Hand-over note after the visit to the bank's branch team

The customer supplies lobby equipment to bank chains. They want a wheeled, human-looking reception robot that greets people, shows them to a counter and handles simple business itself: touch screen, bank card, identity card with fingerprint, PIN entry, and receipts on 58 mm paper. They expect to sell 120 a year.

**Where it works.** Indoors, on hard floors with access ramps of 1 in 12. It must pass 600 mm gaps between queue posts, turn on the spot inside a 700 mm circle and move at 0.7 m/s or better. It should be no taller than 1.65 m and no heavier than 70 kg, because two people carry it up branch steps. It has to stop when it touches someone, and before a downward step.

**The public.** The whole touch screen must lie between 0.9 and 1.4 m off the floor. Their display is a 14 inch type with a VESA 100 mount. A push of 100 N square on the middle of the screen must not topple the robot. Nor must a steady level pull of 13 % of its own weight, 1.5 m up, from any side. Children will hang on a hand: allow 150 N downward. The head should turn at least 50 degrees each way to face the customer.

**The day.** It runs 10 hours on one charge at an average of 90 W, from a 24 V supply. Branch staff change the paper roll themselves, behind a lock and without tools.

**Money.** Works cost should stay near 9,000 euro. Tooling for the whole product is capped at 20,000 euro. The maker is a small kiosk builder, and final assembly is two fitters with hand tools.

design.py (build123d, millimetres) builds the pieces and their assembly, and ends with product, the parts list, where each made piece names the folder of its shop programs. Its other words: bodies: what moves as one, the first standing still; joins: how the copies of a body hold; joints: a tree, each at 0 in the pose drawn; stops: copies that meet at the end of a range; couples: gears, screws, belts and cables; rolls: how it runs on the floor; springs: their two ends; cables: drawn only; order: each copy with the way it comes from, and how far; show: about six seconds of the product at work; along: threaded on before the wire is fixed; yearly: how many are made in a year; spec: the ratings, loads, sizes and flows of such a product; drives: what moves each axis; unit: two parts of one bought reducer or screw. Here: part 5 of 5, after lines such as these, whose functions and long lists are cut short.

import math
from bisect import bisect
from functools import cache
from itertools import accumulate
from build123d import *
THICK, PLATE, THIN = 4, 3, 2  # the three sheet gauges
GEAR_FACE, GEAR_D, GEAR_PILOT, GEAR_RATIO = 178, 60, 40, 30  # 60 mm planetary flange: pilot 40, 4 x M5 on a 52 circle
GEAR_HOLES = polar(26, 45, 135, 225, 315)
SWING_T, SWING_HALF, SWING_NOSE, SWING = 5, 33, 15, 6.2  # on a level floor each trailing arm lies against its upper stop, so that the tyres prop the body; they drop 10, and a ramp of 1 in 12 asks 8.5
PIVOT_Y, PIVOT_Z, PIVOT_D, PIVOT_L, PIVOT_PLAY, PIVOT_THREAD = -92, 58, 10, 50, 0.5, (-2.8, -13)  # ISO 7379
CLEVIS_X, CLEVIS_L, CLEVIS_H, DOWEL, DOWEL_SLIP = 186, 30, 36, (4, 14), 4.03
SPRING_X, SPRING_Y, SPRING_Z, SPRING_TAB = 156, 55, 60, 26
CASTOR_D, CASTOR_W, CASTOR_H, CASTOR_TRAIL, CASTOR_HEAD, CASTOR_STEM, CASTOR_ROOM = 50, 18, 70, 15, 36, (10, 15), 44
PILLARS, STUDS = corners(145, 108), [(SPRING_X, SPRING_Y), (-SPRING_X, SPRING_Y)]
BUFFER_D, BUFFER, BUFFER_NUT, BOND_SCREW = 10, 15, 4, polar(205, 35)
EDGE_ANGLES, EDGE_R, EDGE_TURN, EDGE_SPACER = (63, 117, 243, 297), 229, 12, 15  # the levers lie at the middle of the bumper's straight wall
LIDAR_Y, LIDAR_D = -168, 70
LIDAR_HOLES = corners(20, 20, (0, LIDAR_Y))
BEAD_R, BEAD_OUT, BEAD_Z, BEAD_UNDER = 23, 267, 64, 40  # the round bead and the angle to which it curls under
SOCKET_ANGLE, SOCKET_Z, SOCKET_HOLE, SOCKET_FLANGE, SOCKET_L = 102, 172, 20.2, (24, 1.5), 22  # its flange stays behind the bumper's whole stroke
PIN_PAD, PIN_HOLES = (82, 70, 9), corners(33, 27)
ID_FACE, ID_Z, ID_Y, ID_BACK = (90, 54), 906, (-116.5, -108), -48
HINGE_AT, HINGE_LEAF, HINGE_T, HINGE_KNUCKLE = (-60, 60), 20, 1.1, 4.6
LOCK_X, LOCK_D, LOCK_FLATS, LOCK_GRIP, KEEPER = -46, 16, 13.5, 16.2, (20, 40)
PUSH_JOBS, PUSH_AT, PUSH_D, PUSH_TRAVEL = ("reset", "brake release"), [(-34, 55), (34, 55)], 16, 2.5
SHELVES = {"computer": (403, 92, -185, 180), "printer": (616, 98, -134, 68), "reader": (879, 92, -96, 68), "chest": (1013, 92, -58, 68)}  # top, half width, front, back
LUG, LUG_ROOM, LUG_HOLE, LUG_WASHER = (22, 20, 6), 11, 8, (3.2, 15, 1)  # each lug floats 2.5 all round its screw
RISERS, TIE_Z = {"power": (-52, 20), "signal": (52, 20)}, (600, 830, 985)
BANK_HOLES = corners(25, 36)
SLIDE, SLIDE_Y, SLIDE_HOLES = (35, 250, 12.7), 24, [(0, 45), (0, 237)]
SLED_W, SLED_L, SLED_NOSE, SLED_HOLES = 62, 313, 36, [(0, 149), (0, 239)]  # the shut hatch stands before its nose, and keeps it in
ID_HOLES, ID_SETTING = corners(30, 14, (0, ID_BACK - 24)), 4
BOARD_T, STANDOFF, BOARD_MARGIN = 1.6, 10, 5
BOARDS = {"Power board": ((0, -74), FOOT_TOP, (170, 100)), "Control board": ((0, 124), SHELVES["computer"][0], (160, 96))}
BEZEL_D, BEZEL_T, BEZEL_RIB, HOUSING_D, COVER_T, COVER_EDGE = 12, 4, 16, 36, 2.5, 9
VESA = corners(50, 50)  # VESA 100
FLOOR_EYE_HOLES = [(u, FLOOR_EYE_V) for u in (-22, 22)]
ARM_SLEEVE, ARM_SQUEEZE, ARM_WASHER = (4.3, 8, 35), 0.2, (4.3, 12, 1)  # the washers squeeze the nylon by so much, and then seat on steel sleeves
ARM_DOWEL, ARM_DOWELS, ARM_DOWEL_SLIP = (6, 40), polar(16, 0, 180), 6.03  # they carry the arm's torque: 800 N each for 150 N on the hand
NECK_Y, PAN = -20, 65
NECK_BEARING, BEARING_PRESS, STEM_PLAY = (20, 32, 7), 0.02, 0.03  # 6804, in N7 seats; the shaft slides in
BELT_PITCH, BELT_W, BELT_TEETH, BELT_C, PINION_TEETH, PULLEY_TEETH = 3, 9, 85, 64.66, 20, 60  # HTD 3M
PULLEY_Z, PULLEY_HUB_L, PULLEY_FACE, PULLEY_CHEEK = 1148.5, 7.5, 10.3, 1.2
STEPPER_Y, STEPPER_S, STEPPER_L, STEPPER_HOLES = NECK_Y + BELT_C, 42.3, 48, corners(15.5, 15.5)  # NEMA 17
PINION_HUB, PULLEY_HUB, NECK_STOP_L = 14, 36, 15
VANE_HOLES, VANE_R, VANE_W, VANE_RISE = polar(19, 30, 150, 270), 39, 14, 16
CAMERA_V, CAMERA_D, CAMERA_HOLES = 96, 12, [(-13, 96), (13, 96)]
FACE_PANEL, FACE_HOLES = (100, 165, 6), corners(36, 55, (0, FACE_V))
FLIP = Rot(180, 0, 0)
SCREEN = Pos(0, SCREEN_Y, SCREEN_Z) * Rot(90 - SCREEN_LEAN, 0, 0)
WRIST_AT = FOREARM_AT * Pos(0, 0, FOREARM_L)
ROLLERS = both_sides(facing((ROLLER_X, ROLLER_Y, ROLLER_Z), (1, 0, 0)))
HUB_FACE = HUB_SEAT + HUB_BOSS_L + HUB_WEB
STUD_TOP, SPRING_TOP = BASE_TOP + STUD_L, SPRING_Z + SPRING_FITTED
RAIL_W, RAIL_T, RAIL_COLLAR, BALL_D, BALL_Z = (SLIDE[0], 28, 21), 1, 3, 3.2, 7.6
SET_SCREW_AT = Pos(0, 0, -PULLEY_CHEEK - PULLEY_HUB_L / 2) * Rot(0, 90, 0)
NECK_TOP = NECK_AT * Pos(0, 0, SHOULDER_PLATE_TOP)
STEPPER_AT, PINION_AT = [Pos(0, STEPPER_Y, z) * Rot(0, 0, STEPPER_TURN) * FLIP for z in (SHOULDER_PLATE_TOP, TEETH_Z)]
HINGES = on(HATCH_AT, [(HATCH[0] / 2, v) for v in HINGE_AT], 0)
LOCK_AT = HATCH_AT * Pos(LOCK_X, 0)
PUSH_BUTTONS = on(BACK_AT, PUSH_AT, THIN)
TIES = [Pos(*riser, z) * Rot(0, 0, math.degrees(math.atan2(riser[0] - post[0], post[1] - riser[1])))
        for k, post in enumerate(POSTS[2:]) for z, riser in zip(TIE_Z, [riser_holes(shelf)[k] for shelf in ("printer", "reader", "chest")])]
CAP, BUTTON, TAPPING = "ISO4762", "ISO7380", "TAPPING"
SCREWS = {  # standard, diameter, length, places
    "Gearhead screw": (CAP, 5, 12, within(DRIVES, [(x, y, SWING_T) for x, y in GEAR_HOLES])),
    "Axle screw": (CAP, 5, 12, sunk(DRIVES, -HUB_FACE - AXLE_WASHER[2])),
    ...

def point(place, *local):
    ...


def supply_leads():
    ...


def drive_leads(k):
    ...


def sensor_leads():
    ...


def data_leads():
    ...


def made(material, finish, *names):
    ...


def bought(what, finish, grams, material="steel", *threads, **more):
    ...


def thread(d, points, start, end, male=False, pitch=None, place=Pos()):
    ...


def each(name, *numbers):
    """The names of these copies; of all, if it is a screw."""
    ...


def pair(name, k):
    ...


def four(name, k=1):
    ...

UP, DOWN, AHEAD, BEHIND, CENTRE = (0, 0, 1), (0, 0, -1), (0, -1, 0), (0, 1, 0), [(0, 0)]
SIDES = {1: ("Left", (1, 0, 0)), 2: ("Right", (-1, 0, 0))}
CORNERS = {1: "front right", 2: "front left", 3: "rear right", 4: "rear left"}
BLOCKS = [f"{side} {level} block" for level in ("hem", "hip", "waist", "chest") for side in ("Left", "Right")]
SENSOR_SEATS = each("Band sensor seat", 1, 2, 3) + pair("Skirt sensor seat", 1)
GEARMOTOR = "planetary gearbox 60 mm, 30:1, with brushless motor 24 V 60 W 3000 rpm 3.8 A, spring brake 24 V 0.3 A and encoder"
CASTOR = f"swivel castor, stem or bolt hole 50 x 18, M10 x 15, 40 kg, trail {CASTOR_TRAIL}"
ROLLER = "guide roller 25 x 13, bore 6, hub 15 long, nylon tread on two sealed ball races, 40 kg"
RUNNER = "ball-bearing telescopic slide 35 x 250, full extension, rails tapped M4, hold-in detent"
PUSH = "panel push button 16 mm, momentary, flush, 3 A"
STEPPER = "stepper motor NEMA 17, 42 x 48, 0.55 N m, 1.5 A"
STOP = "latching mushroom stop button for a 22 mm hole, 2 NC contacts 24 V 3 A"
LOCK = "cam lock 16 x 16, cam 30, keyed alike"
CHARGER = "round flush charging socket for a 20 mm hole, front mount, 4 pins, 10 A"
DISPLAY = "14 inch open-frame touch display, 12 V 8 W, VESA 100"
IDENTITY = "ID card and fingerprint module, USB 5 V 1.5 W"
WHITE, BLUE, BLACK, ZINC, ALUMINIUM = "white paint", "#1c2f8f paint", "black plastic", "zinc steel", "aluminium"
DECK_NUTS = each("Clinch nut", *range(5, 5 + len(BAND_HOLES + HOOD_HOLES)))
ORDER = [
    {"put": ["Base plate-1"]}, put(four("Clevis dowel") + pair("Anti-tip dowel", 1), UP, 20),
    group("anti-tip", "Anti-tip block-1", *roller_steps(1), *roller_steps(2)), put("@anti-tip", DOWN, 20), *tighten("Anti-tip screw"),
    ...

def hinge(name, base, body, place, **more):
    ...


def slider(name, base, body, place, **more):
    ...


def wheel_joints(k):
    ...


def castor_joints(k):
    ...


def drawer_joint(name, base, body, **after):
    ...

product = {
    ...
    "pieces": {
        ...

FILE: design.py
        **made("aluminium 6061-T6", ALUMINIUM, "Pillar", "Bumper post", "Carrier spacer", "Anti-tip block", "Spring stud", "Spring cap", "Wheel hub", "Neck housing", "Neck shaft"),
        **made("spring steel", ZINC, "Wheel spring"),
        **made("rubber", "black rubber", "Bump stop"),
        **made("foam", "black rubber", "Battery pad"),
        **made("felt", "grey felt", "Felt ring"),
        **made("FR4", "green plastic", *BOARDS),
        **{name: {"bought": f"{standard} {'' if standard == TAPPING else 'M'}{d}x{length}"} for name, (standard, d, length, _) in SCREWS.items()},
        "Castor nut": {"bought": "ISO4035 M10"}, "Pivot nut": {"bought": "ISO7040 M8"}, "Clevis dowel": {"bought": "ISO2338 {}x{}".format(*DOWEL)}, "Arm dowel": {"bought": "ISO2338 {}x{}".format(*ARM_DOWEL)},
        "Hatch nut": {"bought": "ISO10511 M3"}, "Fan nut": {"bought": "ISO10511 M3"}, "Clinch nut": {"bought": "CLINCH M4"},
        "Arm washer": bought("large or penny washer ISO7093 M4, 12 x 1, zinc steel", ZINC, 0.8), "Arm sleeve": bought("steel spacer sleeve {} x {} x {}".format(*ARM_SLEEVE), ZINC, 9.8),
        "Lug washer": bought("penny washer {} x {} x {}, zinc steel".format(*LUG_WASHER), ZINC, 1.3), "Lug shims": bought("pack of slotted steel shims 16 x 20 x 0.5, slot 4", ZINC, 6.4),
        "Shell insert": {"bought": "INSERT M4x8"}, "Frame insert": {"bought": "INSERT M3x6"}, "Head insert": {"bought": "INSERT M3x6"},
        "Pulley set screw": {"bought": "ISO4026 M4x8"}, "Pinion set screw": {"bought": "ISO4026 M3x5"},
        "Bearing inner ring": {"bought": "BEARING 6804"}, "Bearing outer ring": {"bought": "BEARING 6804"},
        "Gearhead": bought(GEARMOTOR, "blackened steel", 620, "steel", thread(5, GEAR_HOLES, 0, -10)),
        "Gearhead output": bought(GEARMOTOR, "steel", 330, "steel", thread(5, CENTRE, HUB_FACE - 0.5, HUB_FACE - 13)),
        "Wheel motor stator": bought(GEARMOTOR, "black paint", 560), "Wheel motor rotor": bought(GEARMOTOR, "steel", 220),
        "Wheel brake": bought(GEARMOTOR, ZINC, 260), "Wheel encoder": bought(GEARMOTOR, BLACK, 40, "ABS"),
        "Wheel key": bought("parallel key DIN6885 A 5 x 5 x 16, steel C45", "steel", 2.9), "Axle washer": bought("shaft end washer 5.5 x 22 x 2", ZINC, 5.6),
        "Tyre": bought("solid rubber tyre 150 x 32, bore 120", "black rubber", 230, "rubber"),
        "Castor head": bought(CASTOR, ZINC, 37, "steel", thread(CASTOR_STEM[0], CENTRE, 0, CASTOR_STEM[1], True)), "Castor fork": bought(CASTOR, ZINC, 57), "Castor wheel": bought(CASTOR, "grey plastic", 32, "rubber"),
        "Roller hub": bought(ROLLER, "steel", 6), "Anti-tip roller": bought(ROLLER, "grey plastic", 15, "steel and PA6"), "Anti-tip dowel": {"bought": "ISO2338 {}x{}".format(*DOWEL)},
        "Pivot screw": bought("shoulder screw 10 x 50, M8, ISO 7379, 12.9", "blackened steel", 45.1, "alloy steel 12.9", thread(8, CENTRE, *PIVOT_THREAD, True)),
        "Pivot bush": bought("flanged plain bush 10 x 12 x 7, flange 18, plastic", "dark grey plastic", 0.56, "filled pa6 with solid lubricant"),
        "Slide fixed rail": bought(RUNNER, ZINC, 92, "steel", thread(4, SLIDE_HOLES, 0, RAIL_COLLAR)), "Slide middle rail": bought(RUNNER, ZINC, 88),
        "Slide inner rail": bought(RUNNER, ZINC, 70, "steel", thread(4, SLED_HOLES, SLIDE[2], SLIDE[2] - RAIL_COLLAR)),
        "Battery": bought("lithium-ion battery pack 24 V 50 Ah with protection board, thermistor, 30 A fuse and a fused charging inlet with blocking diode", "blue plastic", 7750, "PVC"),
        **dict.fromkeys(("Bumper buffer", "Reader buffer"), bought("rubber buffer mount 10 x 15 M4, 40 Shore A, stud 10 mm and tapped hole", "black rubber", 4, "steel and rubber",
                                                                   thread(4, CENTRE, 0, -10, True), thread(4, CENTRE, BUFFER, BUFFER - BUFFER_NUT))),
        "Bumper switch": bought("lever microswitch V3, long lever 50 mm, 5 A 250 V", BLACK, 7, "PBT"), "Switch spacer": bought(f"spacer sleeve 3.2 x 6 x {EDGE_SPACER}", ALUMINIUM, 0.8, ALUMINIUM),
        "Drop sensor": bought("infrared drop sensor 5 V 20 mA, NPN output, low over floor", BLACK, 6, "ABS"),
        "Laser scanner": bought("laser scanner 25 m, USB 5 V 2 W", BLACK, 190, "ABS", thread(3, [(x, y - LIDAR_Y) for x, y in LIDAR_HOLES], 0, 6)),
        "Ultrasonic sensor": bought("ultrasonic range sensor, two transducers, two mounting ears, 5 V 15 mA", "aluminium", 14, "ABS"),
        "Sensor sleeve": bought("rubber sleeve for a 12.6 transducer, hole 15", "black rubber", 0.4, "rubber"),
        "Charging socket": bought(CHARGER, "nickel", 19, "zinc", thread(20, CENTRE, 0, -SOCKET_L, True, 1)), "Socket nut": bought(CHARGER, "nickel", 3.6, "brass", thread(20, CENTRE, 0, 3, False, 1)),
        "Main switch": bought("round rocker switch, hole 23, on-off, 16 A", BLACK, 9, "PA6"),
        "Cable bush": bought("cable bush, hole 40, bore 34", BLACK, 3, "PA6"), "Small cable bush": bought("cable bush, hole 22, bore 18", BLACK, 1.2, "PA6"),
        "Cable tie": bought("cable tie 4.8 x 200, nylon, 220 N", BLACK, 1.4, "PA6", flexible=True),
        "Wheel driver": bought("brushless motor driver 24 V, 5 A, 10 A peak, with encoder input and an enable input for each direction", "black paint", 210, ALUMINIUM),
        "Converter": bought("DC converter 24 V to 12 V 10 A", ALUMINIUM, 260, ALUMINIUM),
        "Upper computer": bought("fanless box computer 12 V 20 W with wireless LAN", "black paint", 950, ALUMINIUM),
        "Lower computer": bought("navigation computer 12 V 6 W", ALUMINIUM, 170, ALUMINIUM),
        "USB hub": bought("powered USB hub, 5 ports, 12 V in", "black paint", 90), "Amplifier": bought("audio amplifier 12 V 2 x 3 W", "black paint", 60, ALUMINIUM),
        "Board standoff": bought("brass board pillar M3, 10 high, with stud", "brass", 2.2, "brass", thread(3, CENTRE, 0, -6, True), thread(3, CENTRE, STANDOFF, STANDOFF - 7)),
        "Receipt printer": bought("thermal kiosk printer, 58 mm paper, 24 V 2 A, input 12 to 30 V, USB", "grey plastic", 620, "steel", thread(4, BANK_HOLES, 0, 8)),
        "Card reader": bought("motorised card reader ID-1, USB 5 V 2.5 W", BLACK, 380, "PC", thread(4, BANK_HOLES, 0, 12)),
        "ID module": bought(IDENTITY, "#3c4048 plastic", 210, "ABS", thread(4, ID_HOLES, ID_Z - ID_FACE[1] / 2, ID_Z - ID_FACE[1] / 2 + 8)), "Fingerprint sensor": bought(IDENTITY, "#c8c4bc plastic", 20, "ABS"),
        "PIN pad": bought("sealed encrypting PIN pad, 16 keys, USB 5 V 0.5 W", "stainless steel", 260, "stainless steel", thread(3, PIN_HOLES, -PIN_PAD[2], 6 - PIN_PAD[2])),
        "Circlip": bought("shaft circlip DIN 471 20 x 1.2, groove 19 x 1.3", "blackened steel", 1.3, "spring steel", flexible=True),
        "Neck pulley": bought("timing pulley HTD 3M, 60 teeth, 9 wide, bore 20", ALUMINIUM, 85, ALUMINIUM, thread(4, CENTRE, NECK_BEARING[0] / 2, PULLEY_HUB / 2, place=SET_SCREW_AT),
                              thread(3, [(x, -y) for x, y in VANE_HOLES], PULLEY_FACE + PULLEY_CHEEK, PULLEY_FACE + PULLEY_CHEEK - 8)),
        "Neck pinion": bought("timing pulley HTD 3M, 20 teeth, 9 wide, bore 5", ALUMINIUM, 11, ALUMINIUM, thread(3, CENTRE, 2.5, PINION_HUB / 2, place=SET_SCREW_AT)),
        "Neck belt": bought(f"timing belt HTD 3M, 9 wide, endless, {BELT_TEETH * BELT_PITCH} long", "black rubber", 6, "rubber"),
        "Neck motor stator": bought(STEPPER, "black paint", 290, "steel", thread(3, STEPPER_HOLES, 0, -4.5)), "Neck motor rotor": bought(STEPPER, "steel", 90),
        "Home sensor": bought("optical fork sensor 5 V 20 mA", BLACK, 3, "PC"),
        "Neck stop": bought("hexagon standoff M4 x 15, tapped through", ZINC, 3.5, "steel", thread(4, CENTRE, 0, NECK_STOP_L)),
        "Hinge leaf": bought("butt hinge 40 x 40", "stainless steel", 9, "stainless steel"), "Hinge flap": bought("butt hinge 40 x 40", "stainless steel", 7, "stainless steel"),
        "Lock barrel": bought(LOCK, "chrome", 12, "zinc", thread(LOCK_D, CENTRE, 0, -16, True, 1)), "Lock plug": bought(LOCK, "chrome", 11, "zinc"),
        "Lock nut": bought(LOCK, ZINC, 2, "steel", thread(LOCK_D, CENTRE, 0, 2.5, False, 1)), "Lock cam": bought(LOCK, ZINC, 6),
        "Fan": bought("fan 60 x 15, 12 V 1.5 W", BLACK, 40, "PBT"), "Finger guard": bought("wire finger guard for a 60 mm opening, holes at 50", "chrome", 9),
        "Stop button body": bought(STOP, BLACK, 14, "PA6", thread(22, CENTRE, -13, -0.5, True, 1.5)), "Stop button head": bought(STOP, "red plastic", 14, "PA6"),
        "Stop button nut": bought(STOP, "grey plastic", 4, "PA6", thread(22, CENTRE, 0, 6, False, 1.5)), "Stop button contacts": bought(STOP, "grey plastic", 28, "PA6"),
        "Push button body": bought(PUSH, "stainless steel", 13.7, "stainless steel 304", thread(PUSH_D, CENTRE, 0, -15, True, 1)), "Push button cap": bought(PUSH, "stainless steel", 2.3, "stainless steel 304"),
        "Push button nut": bought(PUSH, "nickel", 2.4, "brass", thread(PUSH_D, CENTRE, -THIN, -THIN - 3, False, 1)),
        "Floor camera": bought("time-of-flight depth camera 0.2 to 2.5 m, USB 5 V 1.5 W", BLACK, 35, "ABS", thread(3, FLOOR_EYE_HOLES, 0, -7)),
        "Touch display": bought(DISPLAY, BLACK, 900, "steel", thread(4, VESA, COVER_T - HOUSING_D, COVER_T - HOUSING_D + 10)), "Display panel": bought(DISPLAY, "#9fdcec plastic", 390, "glass and steel"),
        "Sensor bar": bought("camera and microphone bar, USB 5 V 2 W", BLACK, 25, "FR4"), "Speaker": bought("speaker 40 mm, 4 ohm, 3 W", BLACK, 38),
        "Face display": bought("7 inch display, USB-C 5 V 3 W", "#58b8f0 plastic", 210, "glass and steel", thread(3, FACE_HOLES, 0, 8)),
        "Camera": bought("camera 2 megapixel, USB-C 5 V 1 W", BLACK, 15, "ABS", thread(3, [(x, 0) for x, _ in CAMERA_HOLES], 0, 6))},
    "bodies": {
        "base": ["Base plate-1"],
        **{f"{SIDES[k][0].lower()} wheel": [f"{name}-{k}" for name in ("Gearhead output", "Wheel key", "Wheel hub", "Tyre", "Axle washer", "Axle screw")] for k in SIDES},
        **{f"{SIDES[k][0].lower()} rotor": [f"Wheel motor rotor-{k}"] for k in SIDES},
        **{f"{side.lower()} swing arm": [f"{side} swing arm-1", *[f"{name}-{k}" for name in ("Pivot sleeve", "Gearhead", "Wheel motor stator", "Wheel brake", "Wheel encoder")],
                                         *pair("Pivot bush", k), *four("Gearhead screw", k)] for k, (side, _) in SIDES.items()},
        **{f"{corner} fork": [f"Castor fork-{k}"] for k, corner in CORNERS.items()},
        **{f"{corner} castor wheel": [f"Castor wheel-{k}"] for k, corner in CORNERS.items()},
        **{f"{side.lower()} anti-tip roller": [f"Anti-tip roller-{k}"] for k, (side, _) in SIDES.items()},
        **{f"{job} button": [f"Push button cap-{k}"] for k, job in enumerate(PUSH_JOBS, 1)},
        "middle rail": ["Slide middle rail-1"],
        "printer drawer": ["Slide inner rail-1", "Printer sled-1", "Receipt printer-1", *each("Sled screw"), *four("Bank unit screw")],
        "head": [*[f"{name}-1" for name in ("Neck shaft", "Circlip", "Neck pulley", "Pulley set screw", "Home vane", "Head frame", "Face display", "Camera", "Face shell", "Visor",
                                            "Left head block", "Right head block", "Rear head shell")], *pair("Bearing inner ring", 1), *four("Head insert"), *four("Head insert", 2),
                 *[copy for name in ("Vane screw", "Head frame screw", "Face screw", "Wing screw", "Head screw") for copy in each(name)]],
        "neck rotor": ["Neck motor rotor-1", "Neck pinion-1", "Pinion set screw-1"],
        "hatch": ["Hatch-1", "Lock barrel-1", "Lock nut-1", *pair("Hinge flap", 1), *each("Hatch screw"), *four("Hatch nut")],
        "lock": ["Lock plug-1", "Lock cam-1"]},
    "joins": [
        *[[post, f"{name}-1", "weld"] for post in four("Frame post") for name in ("Frame foot", "Shoulder plate", *[f"{shelf.title()} shelf" for shelf in SHELVES])],
        *[[f"Screen prong-{k}", post, "weld"] for k in SIDES for post in each("Frame post", 3 - k, 5 - k)],
        *[[f"Screen prong-{k}", "Shoulder plate-1", "weld"] for k in SIDES],
        *[[f"Tyre-{k}", f"Wheel hub-{k}", "glue"] for k in SIDES],
        *[[f"Pivot sleeve-{k}", f"{side} swing arm-1", "weld"] for k, (side, _) in SIDES.items()],
        *[[bush, f"Pivot sleeve-{k}", "press"] for k in SIDES for bush in pair("Pivot bush", k)],
        *[[dowel, "Base plate-1", "press"] for dowel in four("Clevis dowel") + pair("Anti-tip dowel", 1)], *[[dowel, "Shoulder plate-1", "press"] for dowel in four("Arm dowel")],
        *[[cheek, "Scanner hood-1", "weld"] for cheek in pair("Hood cheek", 1)],  # TIG, from behind
        *[[stop, f"Spring stud-{k}", "press"] for k in SIDES for stop in each("Bump stop", k, k + 2)],
        *[[seat, "Front band-1" if k < 3 else "Front skirt-1", "glue"] for k, seat in enumerate(SENSOR_SEATS)],
        *[[f"{side} forearm-1", other, "glue"] for k, (side, _) in SIDES.items() for other in (f"Upper arm-{k}", f"{side} hand-1")],
        *[[nut, "Battery tray-1", "press"] for nut in four("Clinch nut")], *[[nut, "Deck-1", "press"] for nut in DECK_NUTS],
        *[[f"Axle screw-{k}", f"Gearhead output-{k}", "glue"] for k in SIDES],  # threadlocker; the other screws in steel and aluminium get it too
        *[[f"Cable tie-{k + 1}", f"Frame post-{3 + k // len(TIE_Z)}", "tie"] for k in range(len(TIES))],
        *[[sleeve, other, "press"] for k in range(1, 6) for sleeve in pair("Sensor sleeve", k) for other in (f"Ultrasonic sensor-{k}", "Front band-1" if k < 4 else "Front skirt-1")],
        *[[bush, "Frame foot-1", "press"] for bush in four("Cable bush")],  # all cable bushes grip by moulded barbs, which are left off
        *[[bush, f"{shelf.title()} shelf-1", "press"] for k, shelf in enumerate(SHELVES, 3) for bush in pair("Cable bush", k)],
        *[[f"Bearing {name} ring-{k}", seat, how] for k in (1, 2) for name, seat, how in (("inner", "Neck shaft-1", "glue"), ("outer", "Neck housing-1", "press"))],  # retaining compound on the shaft
        *[[f"{block}-1", "Front skirt-1" if k < 5 else "Chest shell-1", "glue"] for k, block in enumerate(BLOCKS, 1)],
        *[[f"Shell insert-{k}", f"{block}-1", "press"] for k, block in enumerate(BLOCKS + BLOCKS[:2], 1)],  # all brass inserts are knurled and set hot
        *[[insert, frame, "press"] for k, frame in enumerate(("Hatch frame-1", "Panel frame-1"), 1) for insert in four("Frame insert", k)],
        *[[insert, f"{SIDES[k][0]} head block-1", "press"] for k in SIDES for insert in pair("Head insert", k) + pair("Head insert", k + 2)],
        *[[f"{SIDES[k][0]} head block-1", "Face shell-1", "glue"] for k in SIDES],
        *[[f"Shoulder cap-{k}", f"Upper arm-{k}", "snap"] for k in SIDES],
        *[[f"Small cable bush-{k}", f"{seat}-1", "press"] for k, seat in enumerate(("Shoulder plate", "Scanner hood"), 1)],
        ["Battery pad-1", "Battery clamp-1", "glue"], ["Lock keeper-1", "Hatch frame-1", "glue"], ["Main switch-1", "Back panel-1", "snap"], ["Circlip-1", "Neck shaft-1", "snap"],
        ["Felt ring-1", "Neck housing-1", "glue"], ["PIN pad niche-1", "Chest shell-1", "glue"], ["Hatch frame-1", "Rear skirt-1", "glue"], ["Panel frame-1", "Back shell-1", "glue"],
        ["Waist hoop-2", "Front skirt-1", "glue"], ["Touch display-1", "Screen bezel-1", "glue"], ["Collar-1", "Back shell-1", "glue"], ["Collar-2", "Chest shell-1", "glue"], ["Visor-1", "Face shell-1", "glue"]],
    "joints": [
        *wheel_joints(1), *wheel_joints(2), *[joint for k in CORNERS for joint in castor_joints(k)],
        *[hinge(f"{side.lower()} anti-tip", "base", f"{side.lower()} anti-tip roller", ROLLERS[k - 1]) for k, (side, _) in SIDES.items()],
        hinge("head pan", "base", "head", NECK_TOP, range=[-PAN, PAN]), hinge("neck motor", "base", "neck rotor", STEPPER_AT * FLIP),
        hinge("hatch", "base", "hatch", HINGES[0] * Pos(0, 0, HINGE_KNUCKLE / 2) * Rot(-90, 0, 0), range=[0, 170], after={"lock": 90}, holds_by="hand"),
        hinge("lock", "hatch", "lock", LOCK_AT, range=[0, 90], holds_by=["Lock plug-1", "Lock barrel-1"]),
        *[slider(job, "base", f"{job} button", place * FLIP, range=[0, PUSH_TRAVEL]) for job, place in zip(PUSH_JOBS, PUSH_BUTTONS)],
        drawer_joint("runner", "base", "middle rail"), drawer_joint("drawer", "middle rail", "printer drawer", runner=SLIDE[1] / 2)],
    "stops": [{"joint": f"{side.lower()} springing", "at": angle, "between": [f"{side} swing arm-1", f"Bump stop-{n}"]} for k, (side, _) in SIDES.items() for angle, n in ((-SWING, k), (0, k + 2))],
    "springs": [{"copy": f"Wheel spring-{k}", "from": [f"{SIDES[k][0].lower()} swing arm", [x, y, SPRING_Z]], "to": ["base", [x, y, SPRING_TOP]]} for k, (x, y) in enumerate(STUDS, 1)],
    "couples": [
        *[{"follows": f"{side.lower()} motor", "drive": f"{side.lower()} wheel", "ratio": GEAR_RATIO, "between": [f"Wheel motor rotor-{k}", f"Gearhead output-{k}"], "unit": True} for k, (side, _) in SIDES.items()],
        {"follows": "neck motor", "drive": "head pan", "between": ["Neck pinion-1", "Neck pulley-1"], "belt": "Neck belt-1"}],
    "drives": [
        *[{"joint": f"{side.lower()} wheel", "by": [f"Wheel motor stator-{k}", f"Wheel motor rotor-{k}"], "rated": 4.6, "peak": 9.2, "speed": 600, "brake": True} for k, (side, _) in SIDES.items()],
        {"joint": "head pan", "by": ["Neck motor stator-1", "Neck motor rotor-1"], "rated": 1, "peak": 1.5, "speed": 60}],
    "rolls": {"along": list(AHEAD), "wheels": [["left wheel", "Tyre-1"], ["right wheel", "Tyre-2"], *[[f"{corner} castor", f"Castor wheel-{k}"] for k, corner in CORNERS.items()]]},
    # 24 V, fused at 30 A: battery, a lead of 2 x 2.5 mm2, the power board's 30 A main relay; 13.5 A at most in steady running, 21.2 A for the seconds of the drives' peak.
    #   The main switch, on the back panel, sets a latch that feeds that relay's coil and the precharge. Printer 2 A, converter 3.2 A. One hole of the power board grounds the frame, and a lead the bumper.
    #   Each wheel: 10 A fuse, relay, driver (3.8 A rated, 7.6 A peak); one cable to the motor, one to the encoder, one from the control board.
    #   The stop button's two contacts, or the charger's plug, drop both wheel relays and a third that feeds the neck motor and holds all three; only the reset button brings them back.
    #   A reset charges both drivers through 15 ohms, 2 A at most, and their relays close 0.3 s later, on 1.5 V. A stop also takes away both drivers' enables and drops the brakes, without software.
    #   The control board reads each driver's supply behind its relay; if one is still up a second after a stop, that contact has welded, and it opens the main relay.
    #   Each brake, 0.3 A, has a cable from the power board. The control board lifts both while the relays are in; the release button does, straight from the battery, for pushing.
    #   The control board reads the battery's voltage, the stop circuit and the charger's plug: it calls for the charger at 20 %; at 10 % it halts the computers and clears the latch.
    #   The latch also drops by itself under 21 V. Then 0.3 mA flows until the main switch is turned off and on again, and the rest of the charge is kept for the brakes' release.
    # 12 V, fused at 7.5 A: converter, power board; upper computer 1.7 A, lower computer 0.5 A, touch display 0.7 A, USB hub 0.6 A, amplifier 0.6 A, fan 0.13 A, control board 1.5 A with the neck motor's driver.
    # 5 V, 3 A: control board; five ultrasonic sensors, fired in turn, nine drop sensors, the neck's home sensor, four bumper switches: the front pair bars only forward drive, the rear pair only reverse.
    #   Each drop sensor holds its line low against a pull-up on the board, so an unplugged or broken lead reads as a drop and stops the robot.
    # 5 V by USB: lower computer to laser scanner and floor camera; upper computer to face display and touch display (with the sensor bar); hub to camera, ID module, PIN pad and card reader.
    "cables": supply_leads() + drive_leads(0) + drive_leads(1) + sensor_leads() + data_leads(),
    "order": ORDER,
    "show": [{"move": {"roll": 600, "head pan": PAN}, "seconds": 2.2}, {"move": {"head pan": -PAN}, "seconds": 3.4}, {"move": {"head pan": 0, "roll": 900}, "seconds": 1.7}],
    "spec": {"size": [2 * BEAD_OUT, 2 * BEAD_OUT, 1500], "grams": 54200,
             "volts": 24, "watts": 90, "run_hours": 10, "mates": [["Screen mount-1", "VESA 100"], ["Shoulder plate-1", "NEMA 17"]],
             "loads": [{"on": "Touch display-1", "newtons": 100, "way": list(-Plane(SCREEN).z_dir), "at": list(SCREEN.position)},
                       {"on": "Left hand-1", "newtons": 150, "way": list(DOWN), "at": list(point(WRIST_AT, 0, 30, 30))}]}}
